**Background**

We are a service company that fights fires for refineries, warehouses and tunnels, and we build our own field equipment. Heat and collapse keep our crews too far from some fires. We need a tracked, radio-controlled firefighting robot whose cannon blows water mist with a fan. It is fed by a hose from the fire engine.

**Goals**

- Deliver at least 400 l/min as mist from 12 bar at the inlet, and throw it 25 m in still air.
- Aim 80° to either side and from 15° down to 35° up; turn at 5°/s or more.
- Drive at 1.3 m/s on the level. Climb a 20° slope with 40 m of charged hose in tow (6 kg/m). Pass over rubble 100 mm high.
- Run for 3 hours at full power.
- Work from 500 m away with live pictures. A stop key or a lost link must cut the drive within 1 s.
- Let a mechanic change batteries and any hydraulic filter in the field without lifting off the cannon.
- Be towable after a breakdown.

**Constraints**

- 30 robots a year.
- It must drive through a door 1.6 m wide and 2.5 m high at any elevation of the cannon, and be at most 2.5 m long with the cannon level, hose coupling included.
- At most 1,700 kg.
- Water comes through a DN65 hose coupling with a G2 thread, at up to 16 bar.
- The electrical system is 24 V, like the rest of our fleet.
- With water on, it must work in radiant heat of 5 kW/m². On the road and over kerbs it sees shocks of 3 g.
- Our shop works plate and machines metal. It can't lay up fibre laminate, and 30 a year carries only simple tooling.

The designer's answer:

**What the slope and the jet ask for**

I design for 1,500 kg, which weighs 14.7 kN. On 20° the slope takes 5.0 kN and rolling about 1.4 kN. The hose weighs 2.35 kN and drags with about 2.1 kN at a friction of 0.6. That makes 8.5 kN of pull.

The jet pushes back. Water at 8 kg/s and 45 m/s gives 360 N, and roughly 5.8 m³/s of air at 33 m/s another 230 N. I take 900 N on the duct's axis.

**Diesel and oil instead of batteries**

A 26 kW engine for three hours means 78 kWh. In batteries, at 150 Wh/kg, that is 520 kg, almost a third of the mass limit. A diesel with 31 l of fuel does it. Oil also gives high torque in small motors that stand spray, so tracks, fan and tilt are hydraulic. Slew is electric, since it needs little power.

**Tracks with the sprocket up high**

A sprocket at ground level would put the drive in the rubble. I lift it to 430 mm, which makes the belt a triangle. The price is a wrap of only 60°, about two teeth, so the sprocket is 42CrMo4, laser-cut and hardened.

Each bought final drive gives 850 N m rated. On a pitch radius of 149 mm that is 5.7 kN a side, 11.4 kN in all against 8.5. At 95 rpm, 13 teeth of 72 mm give 1.48 m/s.

In reverse, the peak pull of 6.7 kN loads the front idler twice over, with 13.4 kN. Its spring pack is caged at 13.6 kN (35 mm × 389 N/mm). That is only 1.5% more, less than a spring's usual tolerance and before the belt's own tension, so it isn't shown that driving never slackens the belt; a higher cage force must be worked out before release. A stone can push the idler back 20 mm, at 21.4 kN. Two roller bearings share that, 10.7 kN each against 27 static.

Frames are 10 mm S355 plates on box section. Axles lie in slots that open away from the load, so a complete wheel goes in and is shimmed and clamped.

**A head that tilts on an axis below it**

Pivots on the duct's own axis would need cheeks outside the 720 mm wide shell and 290 mm taller. I put the tilt axis 290 mm below the duct's, between two 10 mm cheeks.

The head floats sideways on its pins, so one cheek takes all the side load: 130 kg at 3 g is 3.8 kN. A U-shaped cross plate braces the cheeks to 76 mm below the pins. Above it the cheek is 230 mm wide and sees 3,800 × 76 / 3,830 mm³ = 75 MPa, where S235 yields at 235.

Tilting takes about 600 N m: 900 N on 0.29 m, plus the head with its water, 138 kg, on an assumed 0.25 m. Two 32/20 cylinders pull 10.8 kN at 110 bar. Their shortest lever is 149 mm, nose down, which gives 1,600 N m. From −20° to +40° they use 190 of their 200 mm. A counterbalance valve on each holds the head if a hose bursts.

Slewing on a 20° side slope takes about 115 N m, with the filled head 0.25 m off the axis. The bought worm drive gives 400 N m at 6°/s and locks itself. Both of its seats are milled after welding.

**The fan motor in front of the inlet**

Inside the duct, the motor's three hoses would cross the air stream. Outside, on three arms, they stay out of the duct, and the motor comes off with two screws. The head grows longer to the rear for it.

The rotor needs 26 N m at 2,600 rpm, 7.1 kW. A 12 cm³ motor gives 30 N m at 160 bar before losses. Nine blades run with 4 mm of tip clearance, so two dowels centre the fan drive on the duct. The blades are twisted and 270 are needed a year, which justifies one small mould in PA6-GF30. Duct parts are rolled, spun and laser-cut 304.

**Water across two moving joints**

A pressurised hose that twists with every sweep wears out. One rotary union on the slew axis therefore carries water, oil and signals, and a swivel sits on the tilt axis. Three hoses of 32 mm bore link them to a ring of 30 nozzles. Each nozzle gives 16 l/min at 10 bar, 480 l/min in all. The water runs at 10 m/s in those hoses. I accept an estimated loss of 3 bar to keep them flexible.

**Covers that live on water**

Laminate is out, and steel covers would add mass at the top. Shell and chin are vacuum-formed from 3 mm flame-retardant polycarbonate, and the lamp pods are printed nylon. Four flush nozzles wet them and four more wet the hull. Their valve is open without current and branches off upstream of the main valve's ball, so cooling runs with the jet shut too. The covers float 3 mm on their posts, where only silicone pads press them.

**Hull, lines and stop circuit**

The hull is welded from laser-cut S235, mostly 6 mm, with box beams across to the tracks. Tanks fill the bow, batteries and valves the middle, engine and radiator the rear. Controls sit in a cabinet on top, with a gasket under its lid and a drain in its floor.

A safety relay cuts pumps, brakes, slew and fuel. Each of its two loops runs through the stop button, the radio receiver and a watchdog board. Leads from the cabinet to the bow follow lanes along the right hull side, and the oil hoses for fan and tilt run under the pumps. Oil lines and leads for the head go through the union and cross the tilt in free loops.

**Building and servicing**

Hull and frames are welded and coated first, then come wheels, frames and belts. Bow fittings, pipework, tanks and radiator follow, then engine, pumps and batteries. The deck goes in with pedestal, union and hoses already on it. The head is built on a bench, lowered in, shimmed and pinned.

The service deck slides out sideways from under the pedestal and uncovers batteries, filter and valves.

**Check against the brief**

- Water: about 460 l/min at 12 bar, if the loss estimate holds; to be tested.
- Throw: estimated at 30 to 40 m; to be tested.
- Aim: met, ±90° and −20° to +40°, at 6°/s in slew.
- Speed: met, 1.48 m/s.
- Slope: the pull is met, 11.4 kN against 8.5; it needs a grip of about 0.6, and balance is to be tested.
- Rubble: met, 123 mm under the two rear tow lugs and 195 under the belly.
- Running time: the fuel is enough, as 27 usable litres at 7.7 l/h last 3.5 h. Cooling at full load is to be tested.
- Radio: the control and video links are rated for 1 km against 500 m, with live pictures from bow, cabinet and head. That holds in the open; behind steel and in tunnels the range isn't shown. It must be measured there, and a relay station added if it falls short. The receiver opens its contacts 0.5 s after losing the link; the whole stop chain is to be tested.
- Service: met for the filter. The batteries lift out with the cannon turned about 20°, but the rear screw of their strap lies behind them, below the silencer, so getting a key to it is to be tested. If none reaches, that end of the strap must become a hook.
- Towing: met. A cap on each hub frees the track, and a lug sees 14.7 kN / (2 × 17 × 20 mm²) = 22 MPa, against a yield of 225 at that thickness.
- Size: met. It is 1.38 m wide, 2.21 m high at full elevation and 2.21 m long with the cannon level.
- Mass: estimated at 1,500 kg; to be weighed.
- Inlet and supply: met, G2 and 24 V. Parts for 16 bar are to be pressure-tested.
- Heat and 3 g shocks: to be tested.

Besides the spring pack's thin margin, two weak spots remain. Dry, the covers stand only about 2 kW/m², so the hose must be charged before the robot nears a fire. And full traction with full fan asks 24 kW at the shafts, more than the engine gives after losses, so a hard climb needs the fan turned down.

design.py (build123d, millimetres) builds the pieces and their assembly, and ends with product, the parts list, where each made piece names the folder of its shop programs. Its other words: bodies: what moves as one, the first standing still; joins: how the copies of a body hold; joints: a tree, each at 0 in the pose drawn; stops: copies that meet at the end of a range; loops: pins that close a linkage; couples: gears, screws, belts and cables; springs: their two ends; cables: drawn only; order: each copy with the way it comes from, and how far; show: about six seconds of the product at work; yearly: how many are made in a year; spec: the ratings, loads, sizes and flows of such a product; drives: what moves each axis; tools: tool points with their payload; unit: two parts of one bought reducer or screw. Part 1 of 6:

FILE: design.py
"""Tracked fire-fighting robot with a water-mist turbine. In its own frame x points to the rear and y to the right; STAND turns it on the floor."""
import functools
import math

from build123d import *


X, Y, Z = Vector(1, 0, 0), Vector(0, 1, 0), Vector(0, 0, 1)
STAND = Rot(0, 0, -90)
SIDES = (-1, 1)  # left, right
CLEAR = {3: 3.4, 4: 4.5, 5: 5.5, 6: 6.6, 8: 9, 10: 11, 12: 13.5, 16: 17.5}  # ISO 273 medium
G1_4, G3_8, G1_2, G5_4, G2, G2_PITCH = 13.16, 16.66, 20.96, 41.91, 59.61, 2.309  # ISO 228 pipe threads

# Hull
PLATE, BEND_R = 6, 9
FRONT, REAR, HALF = -980, 950, 425
BELLY, DECK, HOOD = 195, 712, 870
FLOOR, INSIDE = BELLY + PLATE, HALF - PLATE
BOW_X, BOW_Z = -800, 360  # slope under the bow
HAND_HOLE, BOW_COVER_LAP, BOW_COVER_PITCH = (540, 140, 40), 28, 160  # length, width and corner, in that slope: the way to the filler hoses and the backs of the bow's units
STEP_X, CORNER, SEAM_X, BULKHEAD_END = 20, 30, 885, 100
DECK_T, HOOD_T, HOOD_LIP, HOOD_END = 8, 3, 24, 644
LEDGE_W, LEDGE_T = 40, 8
LEDGE_Y = INSIDE - LEDGE_W / 2
DECK_SCREW_X, HOOD_SCREW_X, FLOOR_SCREW_X = (-920, -700, -480, -250), (130, 365, 600), (700, 840)
SERVICE_X, SERVICE_SCREW_X, BULKHEAD_SCREW_X = -200, (-160, -40), (56, 84)  # the part of the deck over batteries, filter and valves slides out to either side
SIDE_SLOT, HAND_SLOT = (684, 447, 278, 140), (267, 652, 112, 30)  # x, z, length, width
SPRINKLER_AT = ((-836, 664), (613, 828))
DOOR_Y, DOOR_Z, DOOR_T, DOOR_LAP = (-290, 365), (280, 805), 2, 26
LOUVRE_Y, LOUVRE_Z, LOUVRE = (-161, -88, 88, 161, 234, 307), 545, (430, 36)
PORT = (190, 64)  # the short wide opening in the door
CROSS_X, CROSS_Z, CROSS = (-340, 220), 240, (100, 60, 5, 10)  # cross beams: width, height, wall, corner
MOUNT_T, MOUNT_DX, MOUNT_Z = 20, 45, (160, 292)
RIB_H = 60  # deck ribs
TOW_T, TOW_H, TOW_R, TOW_HOLE, TOW_X = 20, 40, 32, 30, 800  # four lugs to tow and lift by, for 3.25 t shackles
DUCT_Y, DUCT_Z, FOAM_W, FOAM_T, FOAM_GAP = (-225, 325), (256, 779), 20, 15, 10  # the radiator's duct is sealed to the rear wall
SOCKET_AT = (-400, 530)  # for charging and jump starts, in the right side

# Cabinet
CAB_X, CAB_HALF, CAB_TOP, CAB_T = (650, 940), 412, 1245, 2
LID_T, GASKET_T, LID_GAP, LID_SPACER_D, FRAME_T, FRAME_W = 3, 6, 4, 12, 6, 32
CAB_MID, CAB_RIM = sum(CAB_X) / 2, CAB_TOP - LID_T - LID_GAP  # the lid seats on spacers, with its sponge gasket squeezed by a third
TRAY, TRAY_Y, TRAY_Z = (210, 700, 5), -25, HOOD + 20
BOARD, BOARD_HOLES, STANDOFF_H = (150, 100, 1.6), (140, 90), 10
ENTRY_AT, ENTRY_HOLES = (788, 362), [(18 * i, 18 * j) for i in range(-4, 5) for j in (-0.5, 0.5)]
PTZ_X, PTZ_H, PTZ_POD_Y = 810, 150, 118

# Track units; y is measured outward from the belt's middle
TRACK_Y, BELT_W, BELT_LINKS = 565, 250, 54  # rubber track 250 x 72 x 54
CARCASS, LUG, CORD = 26, 20, 12
HORN, HORN_Y = (24, 17, 24), 22  # guide horns
IDLER_R, ROLLER_R, WHEEL_HALF, ROLLER_WAIST, ROLLER_GAP = 145, 65, 62, 38, 34
IDLER_Z, ROLLER_Z = CARCASS + LUG + IDLER_R, CARCASS + LUG + ROLLER_R
IDLER_X, ROLLER_X = (-747, 640), (-480, -200, 80, 360)  # rollers
DRIVE_X, DRIVE_Z = 440, 430
TEETH, ROOT_R, TIP_R, SPROCKET_T, HUB_D, SPROCKET_PCD, DRIVE_PCD = 13, 137, 161, 20, 160, 184, 170
FRAME_HALF, INNER_T, OUTER_T = 70, 10, 10
BEAM, BEAM_Z = (140, 80, 4.5, 9), 225
GUIDE, SLIDER = (140, 80, 8, 20), (120, 60, 6, 12)  # 2 mm of play a side covers the tubes' tolerances, seam and paint
GUIDE_X, BEAM_X, THRUST_T = (-540, -340), (205, 470), 20
FORK_BACK, FORK_T, SLIDER_L, RECOIL = -585, 10, 325, 20
PACK_X = FORK_BACK + SLIDER_L + FORK_T  # where the fork bears on the spring pack
SPRING_D, SPRING_WIRE, SPRING_L, SPRING_FREE = 110, 22, 310, 345  # caged at 13.6 kN, above twice the drive's peak pull of 6.7 kN; 21.4 kN at the stop
SPRING_COILS, SPRING_SEAT_T, PILOT_L, STOP_TUBE = 9, 12, 20, (30, 4)
BEARING_NJ205, BEARING_6207 = (25, 52, 15), (35, 72, 17)
WHEEL_SEAT, AXLE_SEAT, SLEEVE_SEAT, SPINDLE_SEAT = 51.975, 24.985, 72.015, 35.01  # N7, g6, H7, k5: the ring that turns is the tight one
SEAT_Y, END_PLAY, SEAL = 38, 0.3, (35, 52, 7)  # where a wheel's bearings stand; the inner rings' ribs face outward
SHOULDER_Y, AXLE_END, AXLE_SLOT = SEAT_Y + END_PLAY / 2, FRAME_HALF + OUTER_T - 1.5, 25.3
AXLE_SHIM_T, AXLE_WASHER_D = 1.5, 44  # shims are picked from 0.5 to 3 mm, to suit the welded frame
COVER_R, COVER_Y, COVER_T, SPACER = 115, 113, 3, (17, 4)
COVER_AT = [(x, z) for x in (-515, -60, 480) for z in (150, 235)]
MOUNT_Y = TRACK_Y - FRAME_HALF - INNER_T

# Power pack and tanks
FLYWHEEL_X, CRANK_Z, BELL_D, BELL_PCD, BELL_BORE, FLYWHEEL_PILOT = 170, 450, 330, 305, 280, 200
COWL_X, COWL_R, COWL_FLANGE, FAN_GUARD_T, FAN_GUARD_SLOT, FAN_GUARD_ANGLES = 767, 197, 25, 2, 6, (-40, 8, 72)  # the engine sways, so the guard stands midway between belt cover and fan; ISO 13857: 6 mm slots, 10 mm or more from the blades
BELLOWS_X, BELLOWS_Y, BELLOWS_BOLTS, TAIL_PIPE = (190, 370), 125, 76, (42, 1.5, 95)
FOOT_X, FOOT_Y, FOOT_T, BEARER_W, BEARER_T, EARTH_X = (220, 480), 215, 10, 80, 10, 350  # the pack's centre of mass lies between the mounts, at x = 335
BEARER_TOP = CROSS_Z + CROSS[1] / 2 + BEARER_T
PUMP_PLATE_T, PUMP_SPIGOT, PUMP_SPIGOT_D, SAE_B = 12, 3, BELL_BORE - 0.1, (101.6, 146)  # SAE J744 B: pilot, bolts
TANK, TANK_X, TANK_Y, TANK_T, TANK_LID = (210, 370, 420), -660, 188, 3, 6
NECK_Z, NECK_D, NECK_L, SUCTION, DIP_AT, DIP_HOLE, VENT_Z, EXHAUST_AT = 290, 35, 40, (-110, 115), (30, 0), 100, 676, (106, 785)
BEAD_H, BEAD_L = 1.25, 8  # a hose is pushed over the bead, and two worm clips hold it behind
BATTERY, BATTERY_X, BATTERY_Y = (175, 242, 190), -64, 251  # EN 50342 L2
BATTERY_TRAY_T, STRAP_T, POLE = 10, 5, (18, 22, 25, 20)  # a pole: diameter, in from the side, in from the end, recess
STRAP_W, BATTERY_PAD, STRAP_GAP = 50, (320, 20), 12  # the pad's length and thickness; the strap squeezes it by 40 %, and by 25 on batteries that are 3 under their height

# Air intake: a hooded stack in the lee of the cabinet, with a drained sump under its outlet
STACK_X, STACK_Y, STACK, STACK_Z, STACK_FLOOR_T = 585, -215, (76.1, 2), (715, 1130), 8  # diameter and wall; foot and mouth
INTAKE_Z, INTAKE_D, SPIGOT_L, SPIGOT_IN, RAIN_CAP_D = 785, 50, 58, 24, 120
TONGUE_HALF = RAIN_CAP_D / 2 + 4  # the stack stands in a tongue of the cabinet's floor, so that the hood lifts off past it

# Water
WATER_Y, WATER_Z, PIPE_D, PIPE_WALL = -350, 422, 60.3, 3.6
VALVE_L, STRAINER_L, PIPE_END_L, G2_DEPTH, BORE = 150, 194, 50, 22, 50
PIPE_START, PIPE_STOP, FOOT_AT, PIPE_OUTLET_L = REAR - PLATE - VALVE_L - STRAINER_L + G2_DEPTH - PIPE_END_L, 0, 330, 44
TAPPING = (42, -52)  # on the valve, upstream of its ball
FEED_L, FEED_BORE, FEED_HOLE, NIPPLE_L, UNION_L, FERRULE_L, HOSE_BORE = 92, 33, 34.5, 58, 18, 52, 32  # three DN38 hoses with G1 1/4 union nuts; none of them crosses a joint
SEAT_CONE_D, SEAT_CONE_ANGLE = 36.8, 60  # BS 5200: the cone in a G1 1/4 nipple

# Rotary union: it hangs from the pedestal, and only a torque arm and hoses hold its body
SWIVEL_R, SWIVEL_FOOT_R, SWIVEL_Z, SWIVEL_PCD, SWIVEL_PILOT, ELBOW_Z, ELBOW_RISE = 59.5, 38, (375, 470), 210, 8, 62, 30
PORT_FACE, PORT_Y, PORT_Z, PORT_STEP, GLAND_Z, PORT_R, PORT_TOP, PORT_DEPTH = 62, 22, 490, 28, 668, 80, 36, 12
TORQUE_ARM, TORQUE_FORK, TORQUE_FORK_Y, TORQUE_PLAY = (290, 24, 10), (56, 10), 270, 1  # length, width, thickness; width, thickness; play a side
FITTINGS = {12: (G1_2, 27, 24, 60), 10: (G3_8, 22, 20, 52), 6: (G1_4, 19, 17, 46)}  # DN: port thread, across flats, ferrule, length

# Water swivel on the tilt axis, between the saddles
TILT_SWIVEL_Y, TILT_SWIVEL_R, TILT_ELBOW_R, TILT_OUTLET_DIP = (145, 237), 36, 26, 40  # the elbow that tilts, the one that stands
BRACKET_W, BRACKET, BRACKET_BOLTS, SWIVEL_FORK, SWIVEL_FORK_DROP = 40, (42, 8), 100, (84, 8), 80  # width, thickness

# Pedestal
SLEW_X, SLEW_H, SLEW_BORE, SLEW_PCD, RACE_PCD, WORM_X, WORM_Z = -490, 70, 170, 300, 200, 190, 35
SLEW_D, SLEW_RING_D, SEAT_T, SEAT_RIM, SEAT_RECESS, SEAT_PLAY = 380, 340, 20, 10, 2, 0.8  # each race lies in a recess that is milled after welding
RIB_DX = SLEW_D / 2 + SEAT_RIM + DECK_T / 2
BASE_Z, BASE_T, BASE_X, BASE_HALF = DECK + SLEW_H, 10, (-825, -150), 335
BASE_TOP = BASE_Z + BASE_T
CHEEK_Y, CHEEK_T, CHEEK_R = 316.5, 10, 55
PIVOT_X, PIVOT_Z, PIVOT_PCD = -395, 1247, 56
RAM_X, RAM_Z, RAM_Y, RAM_STROKE = -195, 854, 350, 200
RAM_STUD, RAM_COLLAR, RAM_JOURNAL, RAM_END, BOSS_D, PLUG_D, PLUG_HOLE = 19, 8, 21, 16, 36, 30, 30.2
BOSS_Y = RAM_Y - RAM_JOURNAL / 2 - RAM_COLLAR
CROSS_PLATE_X, CROSS_PLATE_T, PANEL_T, PIN_SEAT, BUSH_D = (-765, -295), 8, 2, 30.05, 34
REAR_PLATE_LEAN, REAR_PLATE_SILL = 10, 100  # the rear cross plate leans toward the tilt axis; the rams' hoses pass over its sill
GUSSET_H, GUSSET_W, GUSSET_R = 385, (140, 25), (80, 10)  # its two arms brace the cheeks against the head's side load: height, widths and radii at root and tip
DRAIN_R = 25  # spray runs out of the pedestal through the front cross plate's lower corners
STOP_R, STOP_ANGLE, STOP_POST_H = 250, 100, 45
MAGNET = (6, 3)
TILT_SHIM = (30.4, 46, 4)  # the right one is always 4 and sets the sensor's gap; the left is picked from 1 to 8, to leave the head 0.5 mm a side
PIN_SHORT, SENSOR_PITCH, BOX_SPACER = 2, 52, (5.3, 10, 4)  # a pin ends short of its plate's inner face; the junction box stands off the left one
PANEL = ((-720, 803, 10), (-348, 803, 10), (-362, 1131, 10), (-574, 1112, 10), (-637, 1037, 10))
CHEEK_HOLES = [(-714 - 12 * k, 958 - 38 * k) for k in range(4)]  # lashing holes along the front edge
PANEL_AT = ((-685, 828), (-375, 828), (-385, 1105), (-560, 1088))

# Tilt cylinder 32/20 x 200, as sold
RAM_BORE = 32  # bore
RAM_ROD = 20  # rod diameter
RAM_CLOSED = 345  # from pin to pin, closed
RAM_TUBE = 42  # tube's outside diameter
RAM_PIN = 16  # pin diameter
RAM_EYE = 32  # eye's or fork's outside diameter
RAM_EYE_W = 20  # width of the eye or fork, along the pin
RAM_SLOT = 0  # gap in the fork (0 = an eye)
RAM_NECK = 20.0  # from a pin to the shoulder behind it
RAM_BASE = 14  # thickness of the base
RAM_PISTON = 26  # length of the piston
RAM_GLAND = 53.0  # length of the gland that guides the rod
RAM_PORT = 13.2  # port thread's outside diameter
RAM_VALVE = ((24, 90), (-16, 16), (14, 50))  # the counterbalance valve that is flanged on the barrel

# Emergency stop button, as sold
STOP_D = 22  # threaded body in the hole
STOP_COLLAR = 29.5  # collar diameter
STOP_COLLAR_H = 11  # collar height
STOP_HEAD = 40  # mushroom head diameter
STOP_HEAD_H = 19  # head height
STOP_RISE = 39  # head's top above the panel, without a key
STOP_TRAVEL = 5  # travel to the latch
STOP_KEY_D = 0  # lock barrel in the head, 0 for twist release
STOP_PANEL = 2  # panel thickness that it is drawn for
STOP_MAX_PANEL = 5  # thickest panel
STOP_NUT = 29  # fixing ring diameter
STOP_NUT_H = 6  # fixing ring height
STOP_DEEP = 47  # depth behind the panel's front, without solder tabs
STOP_BLOCK_W = 10  # width of one contact block
STOP_BLOCK_L = 38  # length of the contact blocks
STOP_BLOCKS = 2  # contact blocks side by side
STOP_SCREW = 5.5  # head of a terminal screw, turned from behind (0: solder tabs)
STOP_TERM_W = 0  # solder tab's width (0: screw terminals)
STOP_TERM_T = 0  # solder tab's thickness
STOP_TERM_L = 0  # solder tab's length

# Rubber grommets, as sold: hole, panel, bore, flange diameter and thickness
GROMMET, DECK_GROMMET = (12, CAB_T, 8, 16, 2), (16, DECK_T, 10, 20, 2)

# Fan head: z runs along the duct from the rim, x is its up
TILT, PIVOT_U, PIVOT_W, LEVER_U, LEVER_W = 20, 208, -290, 35, -200
DUCT_R, DUCT_T, SPUN_T, BARREL_U, NOSE_SLOPE = 290, 3, 2, (110, 622), 13
RIM_R, RIM_IN, RIM_T, RIM_PCD, RIM_LUG = 374, 345, 8, 722, (12, 36)  # a lug stands out at each arm: height, width
RIM_DOWEL, DOWEL_PRESS, DOWEL_SLIP, DOWEL_SLOT = (6, 16), 5.98, 6.03, 3  # two dowels centre the fan drive on the duct, one in a hole and one in a radial slot
VENTS, VENT_D, VENT_U = 24, 24, 18  # round the inlet
FLANGE_R, FLANGE_T, FLANGE_PCD = 320, 6, 618
CONE_L, CONE_R = 234, 236
OUTLET_U, OUTLET_T = 838, 5
RING_R, RING_D, RING_WALL, RING_SPAN, NOZZLES, FEED_DIP = 272, 33.7, 2.6, 176, 15, 20
RING_U, SOCKET = OUTLET_U + OUTLET_T + RING_D / 2, (18, 11, 37)
TRUNNION_Y, TRUNNION_T, SADDLE_U, SADDLE_T = 295, 15, (130, 300), 8
CORE_R, CORE_U, VANES, VANE_T, TAIL_L = 125, (205, 400), 7, 3, 160
SHROUD_R, SHROUD_WALL, SHROUD_U, SHROUD_PCD, SHROUD_RING_T = 89, 4, (-300, -125), 140, 10
SHROUD_BORE, SHROUD_STOCK = 112.05, 2  # both rings are faced and bored in line after welding, from the rim's face and dowel holes
ARM_T, ARM_ANGLES = 8, (60, 180, 300)
SPOKE_ANGLES = [arm + step for arm in ARM_ANGLES for step in (30, 60, 90)]  # with the arms they hold each wire at twelve points
WIRE_D, SPOKE_T, SPOKE_W, GUARD_RADII = 5, 5, 10, range(110, 331, 20)
SLEEVE_U, SLEEVE_FLANGE, CAP_T, CAP_PCD = (-135, 110), 12, 10, 86
MOTOR_PLATE_T, SAE_A = 16, (82.55, 106.4)  # SAE J744 A: pilot, bolts
MOTOR_SHAFT, MOTOR_KEY, MOTOR_PAD = (19.05, 32), (4.76, 22), 76  # SAE J744 19-1: diameter and length from the flange; its square key
SPINDLE_U, HUB_U, HUB_L, KEY, KEY_U = (-254, 183), 135, 50, (8, 7, 40), (-229, 159)
KEYWAY_TOP, WASHER_T = 18.3, 6  # DIN 6885 in a 30 mm bore
JAW_U, JAW_HUB_L = (SPINDLE_U[0] - 20, SPINDLE_U[0]), (35, 53)  # the coupling's hubs face each other
BLADES, BLADE_R, DISC_R, DISC_T, TANG_T, CLAMP_T, BLADE_BOLT_R = 9, 286, 96, 12, 6, 6, (58, 82)
BLADE_ROWS = ((90, 29, 0, 5.4, 0), (98, 31, 0, 5.4, 0), (128, 34, 42, 7, 4), (165, 38, 37, 6, 5), (205, 40, 32, 5, 5), (250, 41, 27, 3.8, 4), (290, 41, 24, 2.8, 3))  # radius, half width, pitch angle, thickness, camber
SHELL_R, SHELL_T, SHELL_U, NOSE_U, NOSE_FILLET, LIP = 352, 3, (14, 925), 720, 700, (900, 291)
FLANK, CREASE_W, SHELF, DRAFT = 360, 160, 36, 3
BLISTER = ((8, 308), (90, FLANK - 10), (112, FLANK - 2.5), (138, FLANK), (555, FLANK), (590, FLANK - 5), (890, 268))  # station, half width
SKIRT_U, SKIRT_W = (114, 566), -61
SEAM, CHIN_EDGE = 1, ((-62, 570), (-340, 840))  # half the gap between covers; the chin's rear edge, seen from the side
# The covers float on their posts: each screw, knob and nozzle clamps a bush, and only a silicone pad under its flange presses the cover
COVER_BUSH, NOZZLE_BUSH, BUSH_FLANGE_T = (CLEAR[6], 9, 25, 6.5), (13.5, 17, 32, 6.7), 2  # bore, neck, flange, neck's length
COVER_FLOAT, PAD_T = 3, 4  # 60 K take 1 mm at each end, and a post that leans 1 deg takes 1.4
POST_D, SIDE_POST_U, NOSE_POST_U, KNOB_U, KNOB_W = COVER_BUSH[2], (227, 480), 815, 195, 192
NOSE_ANGLE, CHIN_POST_ANGLE, CHIN_SPRAY_ANGLE = 55, 100, 135
SPRAY_POST_D, SPRAY_PORT, SPRAY_TAP_L, SPRAY_BORE = NOZZLE_BUSH[2], 40, 16, (6.5, 48)  # four posts are hollow and feed the nozzles that hold and wet shell and chin
POD_U, POD_SCREW_U, POD_ANGLE, POD_LAMP = (550, 880), (690, 800), 82, (25, 372)
BEACON_U, HEAD_CAMERA_U = 198, 605


def cos(angle):
    return math.cos(math.radians(angle))


def sin(angle):
    return math.sin(math.radians(angle))


def tan(angle):
    return math.tan(math.radians(angle))


# ---------------------------------------------------------------- features
def seat(at, way, x_dir=None):
    """A place whose z points along way."""
    way = Vector(way)
    return Plane(Vector(at), x_dir=x_dir or (X if abs(way.X) < 1e-6 else Y if abs(way.Y) < 1e-6 else None), z_dir=way).location


def axis_of(place):
    return Plane(place).z_dir


def around(count, diameter, z=0, first=0):
    return [Rot(0, 0, first + 360 / count * k) * Pos(diameter / 2, 0, z) for k in range(count)]


def grid(dx, dy, z=0):
    """The four corners of a rectangle, or the two ends of a line."""
    return [Pos(x, y, z) for x in sorted({-dx / 2, dx / 2}) for y in sorted({-dy / 2, dy / 2})]


def on(places, locals_):
    return [p * q for p in (places if isinstance(places, list) else [places]) for q in locals_]


FLIP = Rot(180, 0, 0)


def outline(*corners):
    """A sketch through corners (x, y) or (x, y, radius)."""
    points = [c[:2] for c in corners]
    turn = sum(a[0] * b[1] - a[1] * b[0] for a, b in zip(points, points[1:] + points[:1]))
    with BuildSketch() as sketch:
        Polygon(*(points if turn > 0 else points[::-1]), align=None)
        for corner in corners:
            if len(corner) > 2 and corner[2]:
                fillet(sketch.vertices().sort_by_distance((*corner[:2], 0))[0], corner[2])
    return sketch.sketch


def beside(line, t):
    """The line that runs t to the left of a line of corners, with their radii."""
    ways = [(Vector(b[:2]) - Vector(a[:2])).normalized() for a, b in zip(line, line[1:])]
    out = []
    for corner, a, b in zip(line, ways[:1] + ways, ways + ways[-1:]):
        spot = Vector(corner[:2]) + Z.cross(a + b) * t / (1 + a.dot(b))
        out.append((spot.X, spot.Y, corner[2] - t * math.copysign(1, a.cross(b).Z) if len(corner) > 2 else 0))
    return out


def strip(line, t):
    """The section of a bent or spun sheet that lies to the left of a line of corners."""
    return outline(*line, *beside(line, t)[::-1])


def section(*corners):
    """A half section (radius, z) to revolve."""
    return Plane.XZ * outline(*corners)


def both_ends(*corners):
    return [*corners, *[(c[0], -c[1], *c[2:]) for c in corners[::-1]]]


def block(xs, ys, zs, r=0, along=Axis.Z, mode=Mode.ADD):
    low, high = Vector(*map(min, (xs, ys, zs))), Vector(*map(max, (xs, ys, zs)))
    solid = Solid.make_box(*(high - low), Plane(low))
    add(solid.fillet(r, solid.edges().filter_by(along)) if r else solid, mode=mode)


def boss(d, start, end, mode=Mode.ADD):
    way = Vector(end) - Vector(start)
    add(Solid.make_cylinder(d / 2, way.length, Plane(Vector(start), z_dir=way)), mode=mode)


def drill(d, places, depth=60):
    """Holes from these places along their -z."""
    with Locations(*places):
        Cylinder(d / 2, depth, align=(Align.CENTER, Align.CENTER, Align.MAX), mode=Mode.SUBTRACT)


def hexagon(across, z0, z1, mode=Mode.ADD):
    add(Solid.extrude(Face(Wire.make_polygon([p.position for p in around(6, across / cos(30), z0)])), Z * (z1 - z0)), mode=mode)


def oval(length, width):
    with BuildSketch() as sketch:
        SlotOverall(length, width)
    return sketch.sketch


def beaded(d, end):
    """The corners of a spigot's outer end, for a hose of bore d."""
    return [(d / 2, end - BEAD_L), (d / 2 + BEAD_H, end - BEAD_L), (d / 2 + BEAD_H, end - BEAD_L + 2), (d / 2 - 1, end)]


def seat_cone(end, way=1):
    """The corners of the sealing cone in a nipple whose mouth lies at z = end and faces that way."""
    return [(SEAT_CONE_D / 2, end), (FEED_BORE / 2, end - way * (SEAT_CONE_D - FEED_BORE) / 2 / tan(SEAT_CONE_ANGLE / 2))]


def box_section(width, height, wall, corner):
    with BuildSketch() as sketch:
        RectangleRounded(width, height, corner)
        RectangleRounded(width - 2 * wall, height - 2 * wall, corner - wall, mode=Mode.SUBTRACT)
    return sketch.sketch


# ---------------------------------------------------------------- places
def track(side, x=0, y=0, z=0):
    return Pos(x, side * (TRACK_Y + y), z)


def outward(side, x, y, z, x_dir=None):
    return seat((x, side * y, z), Y * side, x_dir)


def belt_wheels():
    """Front idler, sprocket and rear idler as (centre, radius of the belt's inner face), and the outward angle of each run."""
    wheels = [(Vector(IDLER_X[0], IDLER_Z), IDLER_R), (Vector(DRIVE_X, DRIVE_Z), ROOT_R), (Vector(IDLER_X[1], IDLER_Z), IDLER_R)]
    runs = [math.degrees(math.atan2((q - p).Y, (q - p).X) + math.acos((r - s) / (q - p).length)) for (p, r), (q, s) in zip(wheels, wheels[1:] + wheels[:1])]
    return wheels, [runs[0], runs[1], -90]


TOOTH_ANGLE = sum(belt_wheels()[1][:2]) / 2
WHEELS = [(side, x, z) for side in SIDES for x, z in [*((x, IDLER_Z) for x in IDLER_X), *((x, ROLLER_Z) for x in ROLLER_X)]]
SLOT_WAY = {**dict(zip(IDLER_X, (-X, X))), **{x: -Z for x in ROLLER_X}}  # an axle's slots open away from its load
WHEEL_AT = [outward(side, x, TRACK_Y, z, SLOT_WAY[x]) for side, x, z in WHEELS]
WHEEL_ENDS = on(WHEEL_AT, [Pos(), FLIP])
SPROCKET_AT = [outward(side, DRIVE_X, TRACK_Y, DRIVE_Z, Vector(cos(TOOTH_ANGLE), 0, sin(TOOTH_ANGLE))) for side in SIDES]
DRIVE_AT = [outward(side, DRIVE_X, TRACK_Y, DRIVE_Z) for side in SIDES]
TENSION_AT = [seat((PACK_X, side * TRACK_Y, BEAM_Z), X) for side in SIDES]
ROD_L, ROD_TIP, NUT_20 = 520, 40, 18  # the rod carries the whole pack: it takes up 25 mm, and runs back 40, which frees 80 mm of belt
PACK_L = SPRING_L + 2 * SPRING_SEAT_T
TENSION_NUT_Z = [-NUT_20, -2 * NUT_20, PACK_L, PACK_L + NUT_20, BEAM_X[0] - THRUST_T - PACK_X - NUT_20]  # a jammed pair cages the spring, another turns the rod; one locks it

ENGINE_AT = seat((FLYWHEEL_X, 0, CRANK_Z), X)  # z along the crankshaft, x to the right, y up
PUMP_AT = ENGINE_AT * Pos(0, 0, -PUMP_PLATE_T)
BUFFER_AT = [Pos(x, side * FOOT_Y, BEARER_TOP) for side in SIDES for x in FOOT_X]
TANK_AT = [Pos(TANK_X, side * TANK_Y, FLOOR) for side in SIDES]
TANK_TOP = TANK[2] + 2 * TANK_LID
RADIATOR_AT, COOLER_AT, MANIFOLD_AT = Pos(865, 50, FLOOR), Pos(640, 344, FLOOR), Pos(-15, -215, FLOOR)
FILTER_AT, NECK_AT, SUCTION_AT = Pos(-170, -215, FLOOR), seat((-TANK[0] / 2, 0, NECK_Z), -X), seat((TANK[0] / 2, *SUCTION), X)
FAN_GUARD_AT = [seat((COWL_X - FAN_GUARD_T / 2, 0, CRANK_Z), X * side, Y * side) for side in SIDES]
BELLOWS_AT = [seat((BELLOWS_X[0], BELLOWS_Y, EXHAUST_AT[1]), X, Z), seat((BELLOWS_X[1], BELLOWS_Y, EXHAUST_AT[1]), -X, Y)]  # the silencer's and the manifold's flange
SLOPE_AT = seat(((FRONT + BOW_X) / 2, 0, (BOW_Z + BELLY) / 2), (BELLY - BOW_Z, 0, FRONT - BOW_X), (BOW_X - FRONT, 0, BELLY - BOW_Z))  # x down the bow's slope, z out of it
TOW_AT = [place for y in (TOW_T / 2 - INSIDE, INSIDE - TOW_T / 2) for place in (Pos(0, y, 0) * SLOPE_AT, seat((TOW_X, y, BELLY), -Z))]
JUMP_AT = outward(1, SOCKET_AT[0], HALF, SOCKET_AT[1])
CLEANER_AT, SILENCER_AT = (seat((STEP_X + PLATE, y, z), X) for y, z in ((STACK_Y, INTAKE_Z), (200, EXHAUST_AT[1])))
STACK_AT, SPIGOT_AT = Pos(STACK_X, STACK_Y, STACK_Z[0]), seat((STACK_X - SPIGOT_IN, STACK_Y, INTAKE_Z), -X)
CLEANER_SPIGOTS, CLEANER_REACH = ((0, INTAKE_D), (-100, 36)), 180  # inlet and outlet: place along the drum, hose's bore
BATTERY_AT = Pos(BATTERY_X, BATTERY_Y, FLOOR)
STRAP_AT = BATTERY_AT * Pos(0, 0, BATTERY_TRAY_T)
PLUS_AT = BATTERY_AT * Pos(POLE[1] - BATTERY[0], POLE[2] - BATTERY[1] / 2, BATTERY[2] - POLE[3])
FILLER_AT = [Pos(-930, side * TANK_Y, DECK) for side in SIDES]
HEADLAMP_AT = [seat((FRONT, side * 290, 610), -X) for side in SIDES]
BOW_CAMERA_AT, ISOLATOR_AT, REAR_LAMP_AT = seat((FRONT, 0, 630), -X), seat((FRONT, 0, 500), -X), seat((REAR, 0, 836), X)
RANGER_AT = [*(seat((FRONT, side * 140, 560), -X) for side in SIDES), seat((REAR, -356, 490), X)]
SPRINKLERS = [outward(side, x, HALF, z) for side in SIDES for x, z in SPRINKLER_AT]
INLET_AT = seat((REAR, WATER_Y, WATER_Z), X)
VALVE_AT = Pos(REAR - PLATE - VALVE_L / 2, WATER_Y, WATER_Z)
STRAINER_AT = Pos(REAR - PLATE - VALVE_L, WATER_Y, WATER_Z)
COOLING_AT = VALVE_AT * seat((TAPPING[0], 0, TAPPING[1]), -Z)
PIPE_OUTLET_AT = seat((PIPE_STOP, WATER_Y, WATER_Z), -X)
SEAT_FLOOR = SEAT_T - SEAT_RECESS
SLEW_AT, BASE_AT = Pos(SLEW_X, 0, DECK), Pos(SLEW_X, 0, BASE_Z + SEAT_FLOOR)
WORM_AT = seat((SLEW_X + WORM_X, 110, DECK + WORM_Z), Y)
DECK_GROMMET_AT = Pos(SLEW_X + WORM_X + 70, 340, DECK)  # the slew motor's lead
POST_AT = [*(SLEW_AT * Rot(0, 0, side * STOP_ANGLE) * Pos(-STOP_R, 0, 0) for side in SIDES), Pos(SLEW_X - STOP_R, 0, BASE_Z) * FLIP]
PIN_AT = [outward(side, PIVOT_X, CHEEK_Y + CHEEK_T, PIVOT_Z) for side in SIDES]
PIN_TIP = TRUNNION_Y + PIN_SHORT - CHEEK_Y - CHEEK_T

TRAY_AT = Pos(CAB_MID, TRAY_Y, TRAY_Z)
TRAY_TOP = Pos(CAB_MID, 0, TRAY_Z + TRAY[2])
DAMPER_AT = on(Pos(CAB_MID, TRAY_Y, HOOD), grid(TRAY[0] - 30, TRAY[1] - 30))
CONTROLLER_AT, RELAY_AT, BOARD_AT = (TRAY_TOP * Pos(0, y, 0) for y in (-255, -132, 100))
RADIO_AT, DRIVER_AT, FUSES_AT = [TRAY_TOP * Pos(x, -35, 0) for x in (-52, 52)], TRAY_TOP * Pos(-52, 225, 0), TRAY_TOP * Pos(52, 225, 0)
GROMMET_AT = seat((CAB_X[0], 20 - CAB_HALF, HOOD + 90), -X)
PTZ_AT, STOP_AT = Pos(PTZ_X, 0, CAB_TOP), Pos(860, 190, CAB_TOP)
ANTENNA_AT = [Pos(810, y, CAB_TOP) for y in (-165, 290)]

AHEAD, UP = Vector(-cos(TILT), 0, sin(TILT)), Vector(sin(TILT), 0, cos(TILT))
HEAD = seat((PIVOT_X, 0, PIVOT_Z), AHEAD, UP) * Pos(-PIVOT_W, 0, -PIVOT_U)


def head(u=0, angle=0):
    return HEAD * Rot(0, 0, angle) * Pos(0, 0, u)


def in_head(w, y, u):
    return (HEAD * Pos(w, y, u)).position


RAM_FOOT = [Vector(RAM_X, side * RAM_Y, RAM_Z) for side in SIDES]
RAM_HEAD = [in_head(LEVER_W, side * RAM_Y, LEVER_U) for side in SIDES]
RAM_WAY, RAM_OUT = (RAM_HEAD[0] - RAM_FOOT[0]).normalized(), (RAM_HEAD[0] - RAM_FOOT[0]).length - RAM_CLOSED
RAM_AT = [seat(foot, Y.cross(RAM_WAY), RAM_WAY) for foot in RAM_FOOT]  # ports to the rear
RAM_PORTS = [Pos(x, 0, RAM_VALVE[2][1]) for x in (42, 72)]
RAM_PIN_AT = [outward(side, p.X, BOSS_Y, p.Z) for ends in (RAM_FOOT, RAM_HEAD) for side, p in zip(SIDES, ends)]
RAM_WASHER_AT = on(RAM_PIN_AT, [Pos(0, 0, RAM_COLLAR + RAM_JOURNAL)])
JUNCTION_SEAT, SENSOR_SEAT = (seat((PIVOT_W, side * TRUNNION_Y, PIVOT_U), -Y * side, Z) for side in SIDES)
JUNCTION_AT = [seat((FRONT + PLATE, 0, 565), X), HEAD * JUNCTION_SEAT * Pos(0, 0, BOX_SPACER[2])]
BOX_SPACER_AT = on(HEAD * JUNCTION_SEAT, grid(SENSOR_PITCH, 0))
MOTOR_AT = head(SHROUD_U[0] - MOTOR_PLATE_T)
CAP_AT = [head(SLEEVE_U[0]) * FLIP, head(SLEEVE_U[1])]
FEED_AT = Pos(1 - RING_R, 0, RING_U) * Rot(0, FEED_DIP, 0)
TORQUE_ARM_AT = Pos(SLEW_X, 0, SWIVEL_Z[0])
TILT_SWIVEL_AT, PIVOT_AT = HEAD * Pos(PIVOT_W, 0, PIVOT_U), Pos(PIVOT_X, 0, PIVOT_Z)
BRACKET_Y, ELBOW_AT = sum(TILT_SWIVEL_Y) / 2, BASE_AT * Pos(0, 0, ELBOW_Z)
RISER_WAY = (PIVOT_AT.position - ELBOW_AT.position).normalized()
HOSE_END_AT = [PIPE_OUTLET_AT * Pos(0, 0, PIPE_OUTLET_L), *(seat(centre + way * NIPPLE_L, way, across) for centre, way, across in (  # from the pipe to the ring, two for each hose
    (Vector(SLEW_X, 0, WATER_Z), -Y, X),
    (ELBOW_AT.position, Y * cos(ELBOW_RISE) + RISER_WAY * sin(ELBOW_RISE), Y.cross(RISER_WAY)),
    (PIVOT_AT.position + Y * TILT_SWIVEL_Y[1], -RISER_WAY, Y),
    (PIVOT_AT.position + Y * TILT_SWIVEL_Y[0], AHEAD * cos(TILT_OUTLET_DIP) - UP * sin(TILT_OUTLET_DIP), Y))), HEAD * FEED_AT * Pos(0, 0, -FEED_L) * FLIP]
SWIVEL_FORK_AT = HOSE_END_AT[3] * Pos(0, 0, SWIVEL_FORK_DROP - NIPPLE_L)
# Hose ports as (DN, place), with room for a spanner between neighbours
FIXED_PORTS = [(dn, seat((SLEW_X + PORT_FACE, SIDES[k % 2] * PORT_Y, PORT_Z + PORT_STEP * k), X)) for k, dn in enumerate((12, 6, 12, 6, 6, 10))]  # fan, tilt, fan, tilt, cooling, drain
TURNING_PORTS = [(dn, BASE_AT * Rot(0, 0, angle) * Pos(PORT_R, 0, PORT_TOP)) for dn, angle in ((12, 214), (10, 180), (12, 146), (6, 246), (6, -38), (6, -13), (6, 38), (6, 13))]  # fan motor, cooling, rams
MOTOR_PORTS = [(dn, MOTOR_AT * seat((-MOTOR_PAD, y, z), -X)) for dn, y, z in ((12, -25, -76), (10, 0, -31), (12, 25, -76))]
HOSE_PORTS = FIXED_PORTS + TURNING_PORTS + MOTOR_PORTS
RING_AT = [head(RING_U, angle) for angle in (0, -RING_SPAN)]
RING_HOLES = [Rot(0, 0, RING_SPAN / NOZZLES * (k + 0.5)) * Pos(RING_R, 0, 0) for k in range(NOZZLES)]
GUARD_SLOPE = math.degrees(math.atan2(-RIM_T - SHROUD_U[1], RIM_IN - SHROUD_R))


def guard_u(radius, lift):
    """Where a wire lies whose middle is lift ahead of the arms' inner edge."""
    return SHROUD_U[1] + (radius - SHROUD_R) * tan(GUARD_SLOPE) + lift / cos(GUARD_SLOPE)


def on_shell(u, angle):
    """A place on the shell's round outside, with z square to it; angle 0 is the top."""
    start = NOSE_U - NOSE_FILLET * tan(NOSE_SLOPE / 2)
    lean = min(math.degrees(math.asin(max(u - start, 0) / NOSE_FILLET)), NOSE_SLOPE)
    radius = SHELL_R - (NOSE_FILLET * (1 - cos(lean)) if lean < NOSE_SLOPE else (u - NOSE_U) * tan(NOSE_SLOPE))
    return Rot(0, 0, angle) * Pos(radius, 0, u) * Rot(0, 90 - lean, 0)


def under_shell(places):
    return on(places, [Pos(0, 0, -SHELL_T - 0.08) * FLIP])


SIDE_FLAT = FLANK * cos(DRAFT)
SIDE_SEATS = [Rot(0, 0, side * (90 - DRAFT)) * Pos(SIDE_FLAT, 0, u) * Rot(0, 90, 0) for side in SIDES for u in SIDE_POST_U]
NOSE_SEATS, CHIN_SEATS, CHIN_SPRAY_SEATS = ([on_shell(NOSE_POST_U, side * a) for side in SIDES] for a in (NOSE_ANGLE, CHIN_POST_ANGLE, CHIN_SPRAY_ANGLE))
KNOB_Y = FLANK - CREASE_W * tan(DRAFT) - (KNOB_W - CREASE_W) / tan(SHELF)
KNOB_SEATS = [seat((KNOB_W, side * KNOB_Y, KNOB_U), (cos(SHELF), side * sin(SHELF), 0), Z.cross(Vector(cos(SHELF), side * sin(SHELF), 0)) * side) for side in SIDES]
KNOB_OFFSET = KNOB_Y * cos(SHELF) - KNOB_W * sin(SHELF)  # from the duct's axis to the knob's
KNOB_MITRE = math.degrees(math.asin(KNOB_OFFSET / (DUCT_R + DUCT_T)))
KNOB_POST_L = KNOB_W * cos(SHELF) + KNOB_Y * sin(SHELF) - SHELL_T - (DUCT_R + DUCT_T) * cos(KNOB_MITRE) - 0.05
SIDE_POST_L, NOSE_POST_L, SPRAY_POST_L, NOSE_GAP = 63.4, 77.1, 77, 77.4  # a flat top lies a little under the nose's round wall
SIDE_POST_AT, KNOB_POST_AT, NOSE_POST_AT, SPRAY_POST_AT = (on(on(HEAD, places), [Pos(0, 0, -SHELL_T - drop)]) for places, drop in (
    (SIDE_SEATS, 0), (KNOB_SEATS, 0), (CHIN_SEATS, NOSE_GAP - NOSE_POST_L), (NOSE_SEATS + CHIN_SPRAY_SEATS, NOSE_GAP - SPRAY_POST_L)))
ON_BUSH, ON_NOZZLE_BUSH = ([Pos(0, 0, bush[3] + BUSH_FLANGE_T)] for bush in (COVER_BUSH, NOZZLE_BUSH))
POD_SEATS = [[on_shell(u, side * POD_ANGLE) for u in POD_SCREW_U] for side in SIDES]
POD_CABLE = [on_shell(sum(POD_SCREW_U) / 2, side * POD_ANGLE) for side in SIDES]
BEACON_SEAT, CAMERA_SEAT = on_shell(BEACON_U, 0), on_shell(HEAD_CAMERA_U, 0)  # their x points to the rear
CAMERA_CABLE = on_shell(HEAD_CAMERA_U - 75, 0)

# Bolt patterns of bought units, each on the face that its screws go through or into
TANK_HOLES, DIP_HOLES = grid(TANK[0] + 34, 300, TANK_LID), around(6, DIP_HOLE + 24, 6)
RADIATOR_HOLES, COOLER_HOLES, MANIFOLD_HOLES, FILTER_HOLES = grid(90, 620, 6), grid(296, 0, 6), grid(190, 120, 6), grid(0, 100, 6)
STRAP_HOLES, BRACKET_HOLES, FILLER_HOLES = grid(2 * BATTERY[0] + 58, 0, STRAP_T), grid(160, 0), grid(66, 0, 4)
LAMP_HOLES, BAR_HOLES, SMALL_HOLES, ISOLATOR_HOLES = grid(80, 0), grid(276, 0, 3), grid(44, 0), grid(54, 0)
CONTROLLER_HOLES, RELAY_HOLES, MODULE_HOLES, PTZ_HOLES = grid(170, 170, 4), grid(170, 0, 4), grid(0, 115, 4), around(4, 150, 0, 45)
SWIVEL_HOLES, ENTRY_SCREWS, SENSOR_HOLES = around(4, SWIVEL_PCD, 10, 45), grid(186, 0, 6), grid(SENSOR_PITCH, 0, 6)
TORQUE_ARM_HOLES, TILT_SWIVEL_HOLES = on(FLIP, grid(0, 44)), on(seat((BRACKET_W, BRACKET_Y, 0), -X, Z), grid(BRACKET_BOLTS, 0, 10))
SPROCKET_JACKS = around(3, SPROCKET_PCD, 0, 20)  # M8, to press it off its seat
RACE_HOLES, SLEW_HOLES, SHROUD_HOLES = around(8, RACE_PCD, 0, 22.5), around(12, SLEW_PCD, 0, 15), around(6, SHROUD_PCD, 0, 30)
RIM_HOLES, RIM_DOWELS = around(12, RIM_PCD, 0, 15), around(2, RIM_PCD, 0, 90)
FAN_GUARD_HOLES, BELLOWS_HOLES = [Rot(0, 0, angle) * Pos(COWL_R + 15, 0, 0) for angle in FAN_GUARD_ANGLES], grid(BELLOWS_BOLTS, 0)
LID_HOLES = [Pos(CAB_MID + i * 127, j * 197, 0) for i in (-1, 1) for j in range(-2, 3)]
DOOR_HOLES = [seat((REAR + DOOR_T, y, z), X) for y in (DOOR_Y[0] + 12, DOOR_Y[1] - 12) for z in (DOOR_Z[0] + 40, LOUVRE_Z, DOOR_Z[1] - 40)]
BOW_COVER_HOLES = [Pos(side * (HAND_HOLE[1] + BOW_COVER_LAP) / 2, k * BOW_COVER_PITCH, PLATE) for side in SIDES for k in (-1.5, -0.5, 0.5, 1.5)]


def from_behind(places, holes, t):
    """Screws that come through a wall of thickness t into a unit."""
    return on(on(places, holes), [Pos(0, 0, -t) * FLIP])


def by_side(use, screw, places):
    return {f"{name} {use}": (screw, places(k, side)) for k, (side, name) in enumerate(zip(SIDES, ("left", "right")))}


# Every screw and stud goes in with thread locker, which also seals those of lid and tanks; pipe threads with sealant.
# Those that touch shell or chin are the exception, since both crack polycarbonate: they go in dry with a nylon patch, and the nozzles with PTFE tape.
SCREWS = {  # use: the screw, and where its heads bear
    **{f"axle {k}": ("Cap screw M12x30", on(WHEEL_ENDS[2 * k:2 * k + 2], [Pos(0, 0, FRAME_HALF + OUTER_T + WASHER_T)])) for k in range(len(WHEELS))},
    **by_side("final drive", "Cap screw M12x25", lambda k, side: from_behind(DRIVE_AT[k], around(8, DRIVE_PCD, -FRAME_HALF, 22.5), INNER_T)),
    **by_side("sprocket", "Cap screw M12x35", lambda k, side: on(SPROCKET_AT[k], around(9, SPROCKET_PCD, SPROCKET_T / 2))),
    **by_side("frame", "Cap screw M16x30", lambda k, side: [outward(side, x + i * MOUNT_DX, MOUNT_Y + INNER_T, z) for x in CROSS_X for i in SIDES for z in MOUNT_Z]),
    **by_side("track cover", "Button screw M8x45", lambda k, side: [outward(side, x, TRACK_Y + COVER_Y + COVER_T, z) for x, z in COVER_AT]),
    "headlamps": ("Cap screw M6x16", from_behind(HEADLAMP_AT, LAMP_HOLES, PLATE)),
    "bow units": ("Cap screw M6x16", from_behind(BOW_CAMERA_AT, SMALL_HOLES, PLATE) + from_behind(ISOLATOR_AT, ISOLATOR_HOLES, PLATE)),
    "socket": ("Cap screw M6x16", from_behind(JUMP_AT, ISOLATOR_HOLES, PLATE)),
    "bow junction": ("Button screw M5x12", on(JUNCTION_AT[0], SENSOR_HOLES)),
    "rear lamp": ("Button screw M6x10", on(REAR_LAMP_AT, BAR_HOLES)),
    "tanks": ("Cap screw M6x12", on(TANK_AT, TANK_HOLES)),
    "tank flanges": ("Cap screw M6x12", on(on(TANK_AT, [Pos(*DIP_AT, TANK_TOP)]), DIP_HOLES)),
    "floor units": ("Cap screw M6x12", [*on(RADIATOR_AT, RADIATOR_HOLES), *on(COOLER_AT, COOLER_HOLES), *on(MANIFOLD_AT, MANIFOLD_HOLES), *on(FILTER_AT, FILTER_HOLES)]),
    "battery strap": ("Cap screw M8x12", on(STRAP_AT, STRAP_HOLES)),
    "pipe foot": ("Cap screw M6x12", on(Pos(FOOT_AT, WATER_Y + 55, FLOOR + PLATE), grid(40, 0))),
    "bulkhead units": ("Button screw M8x16", from_behind([CLEANER_AT, SILENCER_AT], BRACKET_HOLES, PLATE)),
    "pump coupling": ("Cap screw M8x20", on(ENGINE_AT * Pos(0, 0, 20) * FLIP, around(6, 170))),
    "pump plate": ("Cap screw M10x25", on(PUMP_AT * FLIP, around(8, BELL_PCD, 0, 22.5))),
    "engine": ("Cap screw M10x20", on(BUFFER_AT, [Pos(0, 0, 30 + FOOT_T)])),
    "earth": ("Cap screw M8x12", [Pos(EARTH_X, FOOT_Y, BEARER_TOP)]),
    "fan guard": ("Button screw M5x10", [seat(p.position - X * FAN_GUARD_T / 2, -X) for p in on(FAN_GUARD_AT, FAN_GUARD_HOLES)]),
    "bellows": ("Cap screw M8x20", on(on(BELLOWS_AT, BELLOWS_HOLES), [Pos(0, 0, 8)])),
    "pump": ("Cap screw M12x30", on(PUMP_AT * FLIP, around(2, SAE_B[1], 14))),
    "slew drive": ("Cap screw M12x35", from_behind(SLEW_AT, RACE_HOLES, SEAT_FLOOR)),
    "fillers": ("Button screw M5x12", on(FILLER_AT, FILLER_HOLES)),

    "deck": ("Button screw M8x16", [Pos(x, side * LEDGE_Y, DECK) for side in SIDES for x in DECK_SCREW_X]),
    "service deck": ("Button screw M8x16", [Pos(x, side * LEDGE_Y, DECK) for side in SIDES for x in SERVICE_SCREW_X]),
    "bulkhead": ("Button screw M8x16", [Pos(x, side * LEDGE_Y, DECK - DECK_T + PLATE) for side in SIDES for x in BULKHEAD_SCREW_X]),
    "hood": ("Button screw M8x12", [Pos(x, side * LEDGE_Y, HOOD - PLATE + HOOD_T) for side in SIDES for x in HOOD_SCREW_X]),
    "door": ("Button screw M6x10", DOOR_HOLES),
    "cabinet": ("Button screw M8x16", [Pos(x, side * LEDGE_Y, HOOD) for side in SIDES for x in FLOOR_SCREW_X]),
    "cable entry": ("Button screw M5x12", on(Pos(*ENTRY_AT, HOOD), ENTRY_SCREWS)),
    "modules": ("Button screw M5x10", [*on(CONTROLLER_AT, CONTROLLER_HOLES), *on(RELAY_AT, RELAY_HOLES), *on([*RADIO_AT, DRIVER_AT, FUSES_AT], MODULE_HOLES)]),
    "board": ("Button screw M3x6", on(BOARD_AT, grid(*BOARD_HOLES, STANDOFF_H + BOARD[2]))),
    "tray": ("Button screw M6x12", on(DAMPER_AT, [Pos(0, 0, TRAY_Z + TRAY[2] - HOOD)])),
    "camera head": ("Cap screw M6x12", from_behind(PTZ_AT, PTZ_HOLES, LID_T)),
    "lid": ("Button screw M6x16", on(Pos(0, 0, CAB_TOP), LID_HOLES)),
    "bow cover": ("Button screw M6x12", on(SLOPE_AT, BOW_COVER_HOLES)),
    "pedestal": ("Cap screw M12x35", on(BASE_AT, SLEW_HOLES)),
    "swivel": ("Cap screw M8x20", on(BASE_AT, SWIVEL_HOLES)),
    "torque arm": ("Cap screw M10x25", on(on(TORQUE_ARM_AT, TORQUE_ARM_HOLES), [Pos(0, 0, TORQUE_ARM[2])])),
    "tilt swivel": ("Cap screw M8x20", on(TILT_SWIVEL_AT, TILT_SWIVEL_HOLES)),
    "panels": ("Button screw M5x12", [outward(side, x, CHEEK_Y + CHEEK_T + PANEL_T, z) for side in SIDES for x, z in PANEL_AT]),
    "tilt pins": ("Cap screw M8x16", on(PIN_AT, around(4, PIVOT_PCD, 7, 45))),
    "tilt sensor": ("Button screw M5x12", on(HEAD * SENSOR_SEAT, SENSOR_HOLES)),
    "head junction": ("Button screw M5x16", on(JUNCTION_AT[1], SENSOR_HOLES)),
    "cone": ("Cap screw M6x10", on(head(BARREL_U[1] + SPUN_T), around(8, FLANGE_PCD, 0, 22.5))),
    "bearing caps": ("Cap screw M6x20", on(CAP_AT, around(4, CAP_PCD, CAP_T, 45))),
    "sleeve": ("Cap screw M8x25", on(head(SHROUD_U[1] + SLEEVE_FLANGE + SPUN_T), SHROUD_HOLES)),
    "motor plate": ("Cap screw M8x25", on(MOTOR_AT * FLIP, SHROUD_HOLES)),
    "fan motor": ("Cap screw M10x25", on(MOTOR_AT * FLIP, around(2, SAE_A[1], 12))),
    "blades": ("Cap screw M8x25", [p for r in BLADE_BOLT_R for p in on(head(HUB_U + DISC_T + TANG_T + CLAMP_T), around(BLADES, 2 * r))]),
    "hub": ("Cap screw M12x30", [head(HUB_U + HUB_L + WASHER_T)]),
    "rim": ("Cap screw M6x16", on(head(-RIM_T) * FLIP, RIM_HOLES)),
    "pods": ("Tapping screw 4.8x16", on(HEAD, under_shell(POD_SEATS[0] + POD_SEATS[1]))),
    "shell units": ("Button screw M5x12", on(HEAD, under_shell(on([BEACON_SEAT, CAMERA_SEAT], SMALL_HOLES)))),
    "shell": ("Button screw M6x16", on(SIDE_POST_AT[1::2], ON_BUSH)),
    "chin": ("Button screw M6x16", on(NOSE_POST_AT, ON_BUSH)),
}


def seats(*uses):
    return [p for use in uses for p in SCREWS[use][1]]


# ---------------------------------------------------------------- hull, drawn from the robot's origin
REAR_LINE = [(SEAM_X, -HALF), (REAR - CORNER, -HALF, BEND_R + PLATE), (REAR, CORNER - HALF, BEND_R + PLATE),
             (REAR, HALF - CORNER, BEND_R + PLATE), (REAR - CORNER, HALF, BEND_R + PLATE), (SEAM_X, HALF)]
BOW_LINE = [(FRONT, DECK - DECK_T), (FRONT, BOW_Z, BEND_R + PLATE), (BOW_X, BELLY, BEND_R + PLATE)]


def hand_hole(lap=0):
    """The outline of the hand hole, or of what laps over it."""
    length, width, corner = HAND_HOLE
    with BuildSketch() as sketch:
        RectangleRounded(width + 2 * lap, length + 2 * lap, corner)
    return sketch.sketch


def make_belly():
    with BuildPart() as belly:
        extrude(Plane.XZ * strip([*BOW_LINE, (SEAM_X, BELLY)], PLATE), INSIDE, both=True)
        extrude(Plane.XY.offset(BELLY) * outline(*beside(REAR_LINE, PLATE)), PLATE)
        extrude(SLOPE_AT * hand_hole(), -PLATE, mode=Mode.SUBTRACT)
        drill(6, seats("tanks", "floor units", "pipe foot", "bow cover"), 14)
        drill(5, seats("bow junction"), 14)
        drill(CLEAR[6], seats("headlamps", "bow units"), PLATE)
        drill(14, [*HEADLAMP_AT, BOW_CAMERA_AT], PLATE)
        drill(30.5, [ISOLATOR_AT], PLATE)
        drill(G1_2, RANGER_AT[:2], PLATE)
        drill(30, [Pos(x, 0, FLOOR) for x in (-480, 480)], PLATE)  # bilge and oil drains
        drill(36, TANK_AT, PLATE)  # the tanks' drain plugs
    return belly.part


def make_bow_cover():
    with BuildPart() as cover:
        extrude(hand_hole(BOW_COVER_LAP), PLATE)
        drill(CLEAR[6], BOW_COVER_HOLES)
    return cover.part


def hull_side(right):
    with BuildPart() as side:
        with BuildSketch(Plane.XZ):
            add(outline(*BOW_LINE, (SEAM_X, BELLY), (SEAM_X, HOOD - PLATE), (STEP_X, HOOD - PLATE), (STEP_X, DECK - DECK_T)))
            with Locations(SIDE_SLOT[:2]):
                SlotOverall(*SIDE_SLOT[2:], mode=Mode.SUBTRACT)
            with Locations(HAND_SLOT[:2]):
                SlotOverall(*HAND_SLOT[2:], rotation=90, mode=Mode.SUBTRACT)
            with Locations((DRIVE_X, DRIVE_Z)):
                Circle(74, mode=Mode.SUBTRACT)  # the travel motor reaches in
            with Locations(*[(x, CROSS_Z) for x in CROSS_X]):
                RectangleRounded(CROSS[0] + 0.3, CROSS[1] + 0.3, CROSS[3] + 0.15, mode=Mode.SUBTRACT)
            with Locations(*SPRINKLER_AT):
                Circle(G3_8 / 2, mode=Mode.SUBTRACT)
            if right:
                with Locations(EXHAUST_AT):
                    Circle(28, mode=Mode.SUBTRACT)  # the tail pipe ends here
                with Locations(SOCKET_AT):
                    Circle(15.25, mode=Mode.SUBTRACT)
                    with Locations(*ISOLATOR_HOLES):
                        Circle(CLEAR[6] / 2, mode=Mode.SUBTRACT)
        extrude(amount=PLATE / 2, both=True)
    return side.part


def make_left_hull_side():
    return hull_side(False)


def make_right_hull_side():
    return hull_side(True)


def make_rear_wall():
    with BuildPart() as wall:
        extrude(Plane.XY.offset(BELLY) * strip(REAR_LINE, PLATE), HOOD - PLATE - BELLY)
        block((REAR - PLATE, REAR), DUCT_Y, (DOOR_Z[0] + DOOR_LAP, DUCT_Z[1]), 20, Axis.X, Mode.SUBTRACT)
        drill(6, seats("door"), 10)
        drill(6, seats("rear lamp"), 10)
        drill(14, [REAR_LAMP_AT], PLATE)
        drill(G1_2, RANGER_AT[2:], PLATE)
        drill(60.5, [INLET_AT], PLATE)
    return wall.part


def make_bulkhead():
    foot = DECK - DECK_T
    with BuildPart() as bulkhead:
        extrude(Plane.XZ * strip([(STEP_X, HOOD - PLATE), (STEP_X, foot, BEND_R + PLATE), (BULKHEAD_END, foot)], PLATE), INSIDE - 1, both=True)
        drill(CLEAR[8], seats("bulkhead units", "bulkhead"), PLATE)
    return bulkhead.part


def make_tow_lug():
    apex = TOW_H + 2 * TOW_R
    with BuildPart() as lug:
        extrude(Plane.XZ * outline((-apex * tan(30), 0), (apex * tan(30), 0), (0, apex, TOW_R)), TOW_T / 2, both=True)
        drill(TOW_HOLE, [outward(1, 0, TOW_T / 2, TOW_H)])
    return lug.part


def duct_frame(xs):
    """A frame round the radiator's outlet."""
    with BuildPart() as frame:
        block(xs, (DUCT_Y[0] - FOAM_W, DUCT_Y[1] + FOAM_W), (DUCT_Z[0] - FOAM_W, DUCT_Z[1] + FOAM_W), 8, Axis.X)
        block(xs, DUCT_Y, DUCT_Z, 4, Axis.X, Mode.SUBTRACT)
    return frame.part


def make_radiator_seal():  # squeezed by a third
    return duct_frame((REAR - PLATE - FOAM_T, REAR - PLATE))


def ledge(start, end, screws):
    with BuildPart() as bar:
        block((start, end), (-LEDGE_W / 2, LEDGE_W / 2), (-LEDGE_T, 0))
        drill(8, [Pos(x, 0, 0) for x in screws])
    return bar.part


def make_deck_ledge():
    return ledge(FRONT + 20, BULKHEAD_END, DECK_SCREW_X + SERVICE_SCREW_X + BULKHEAD_SCREW_X)
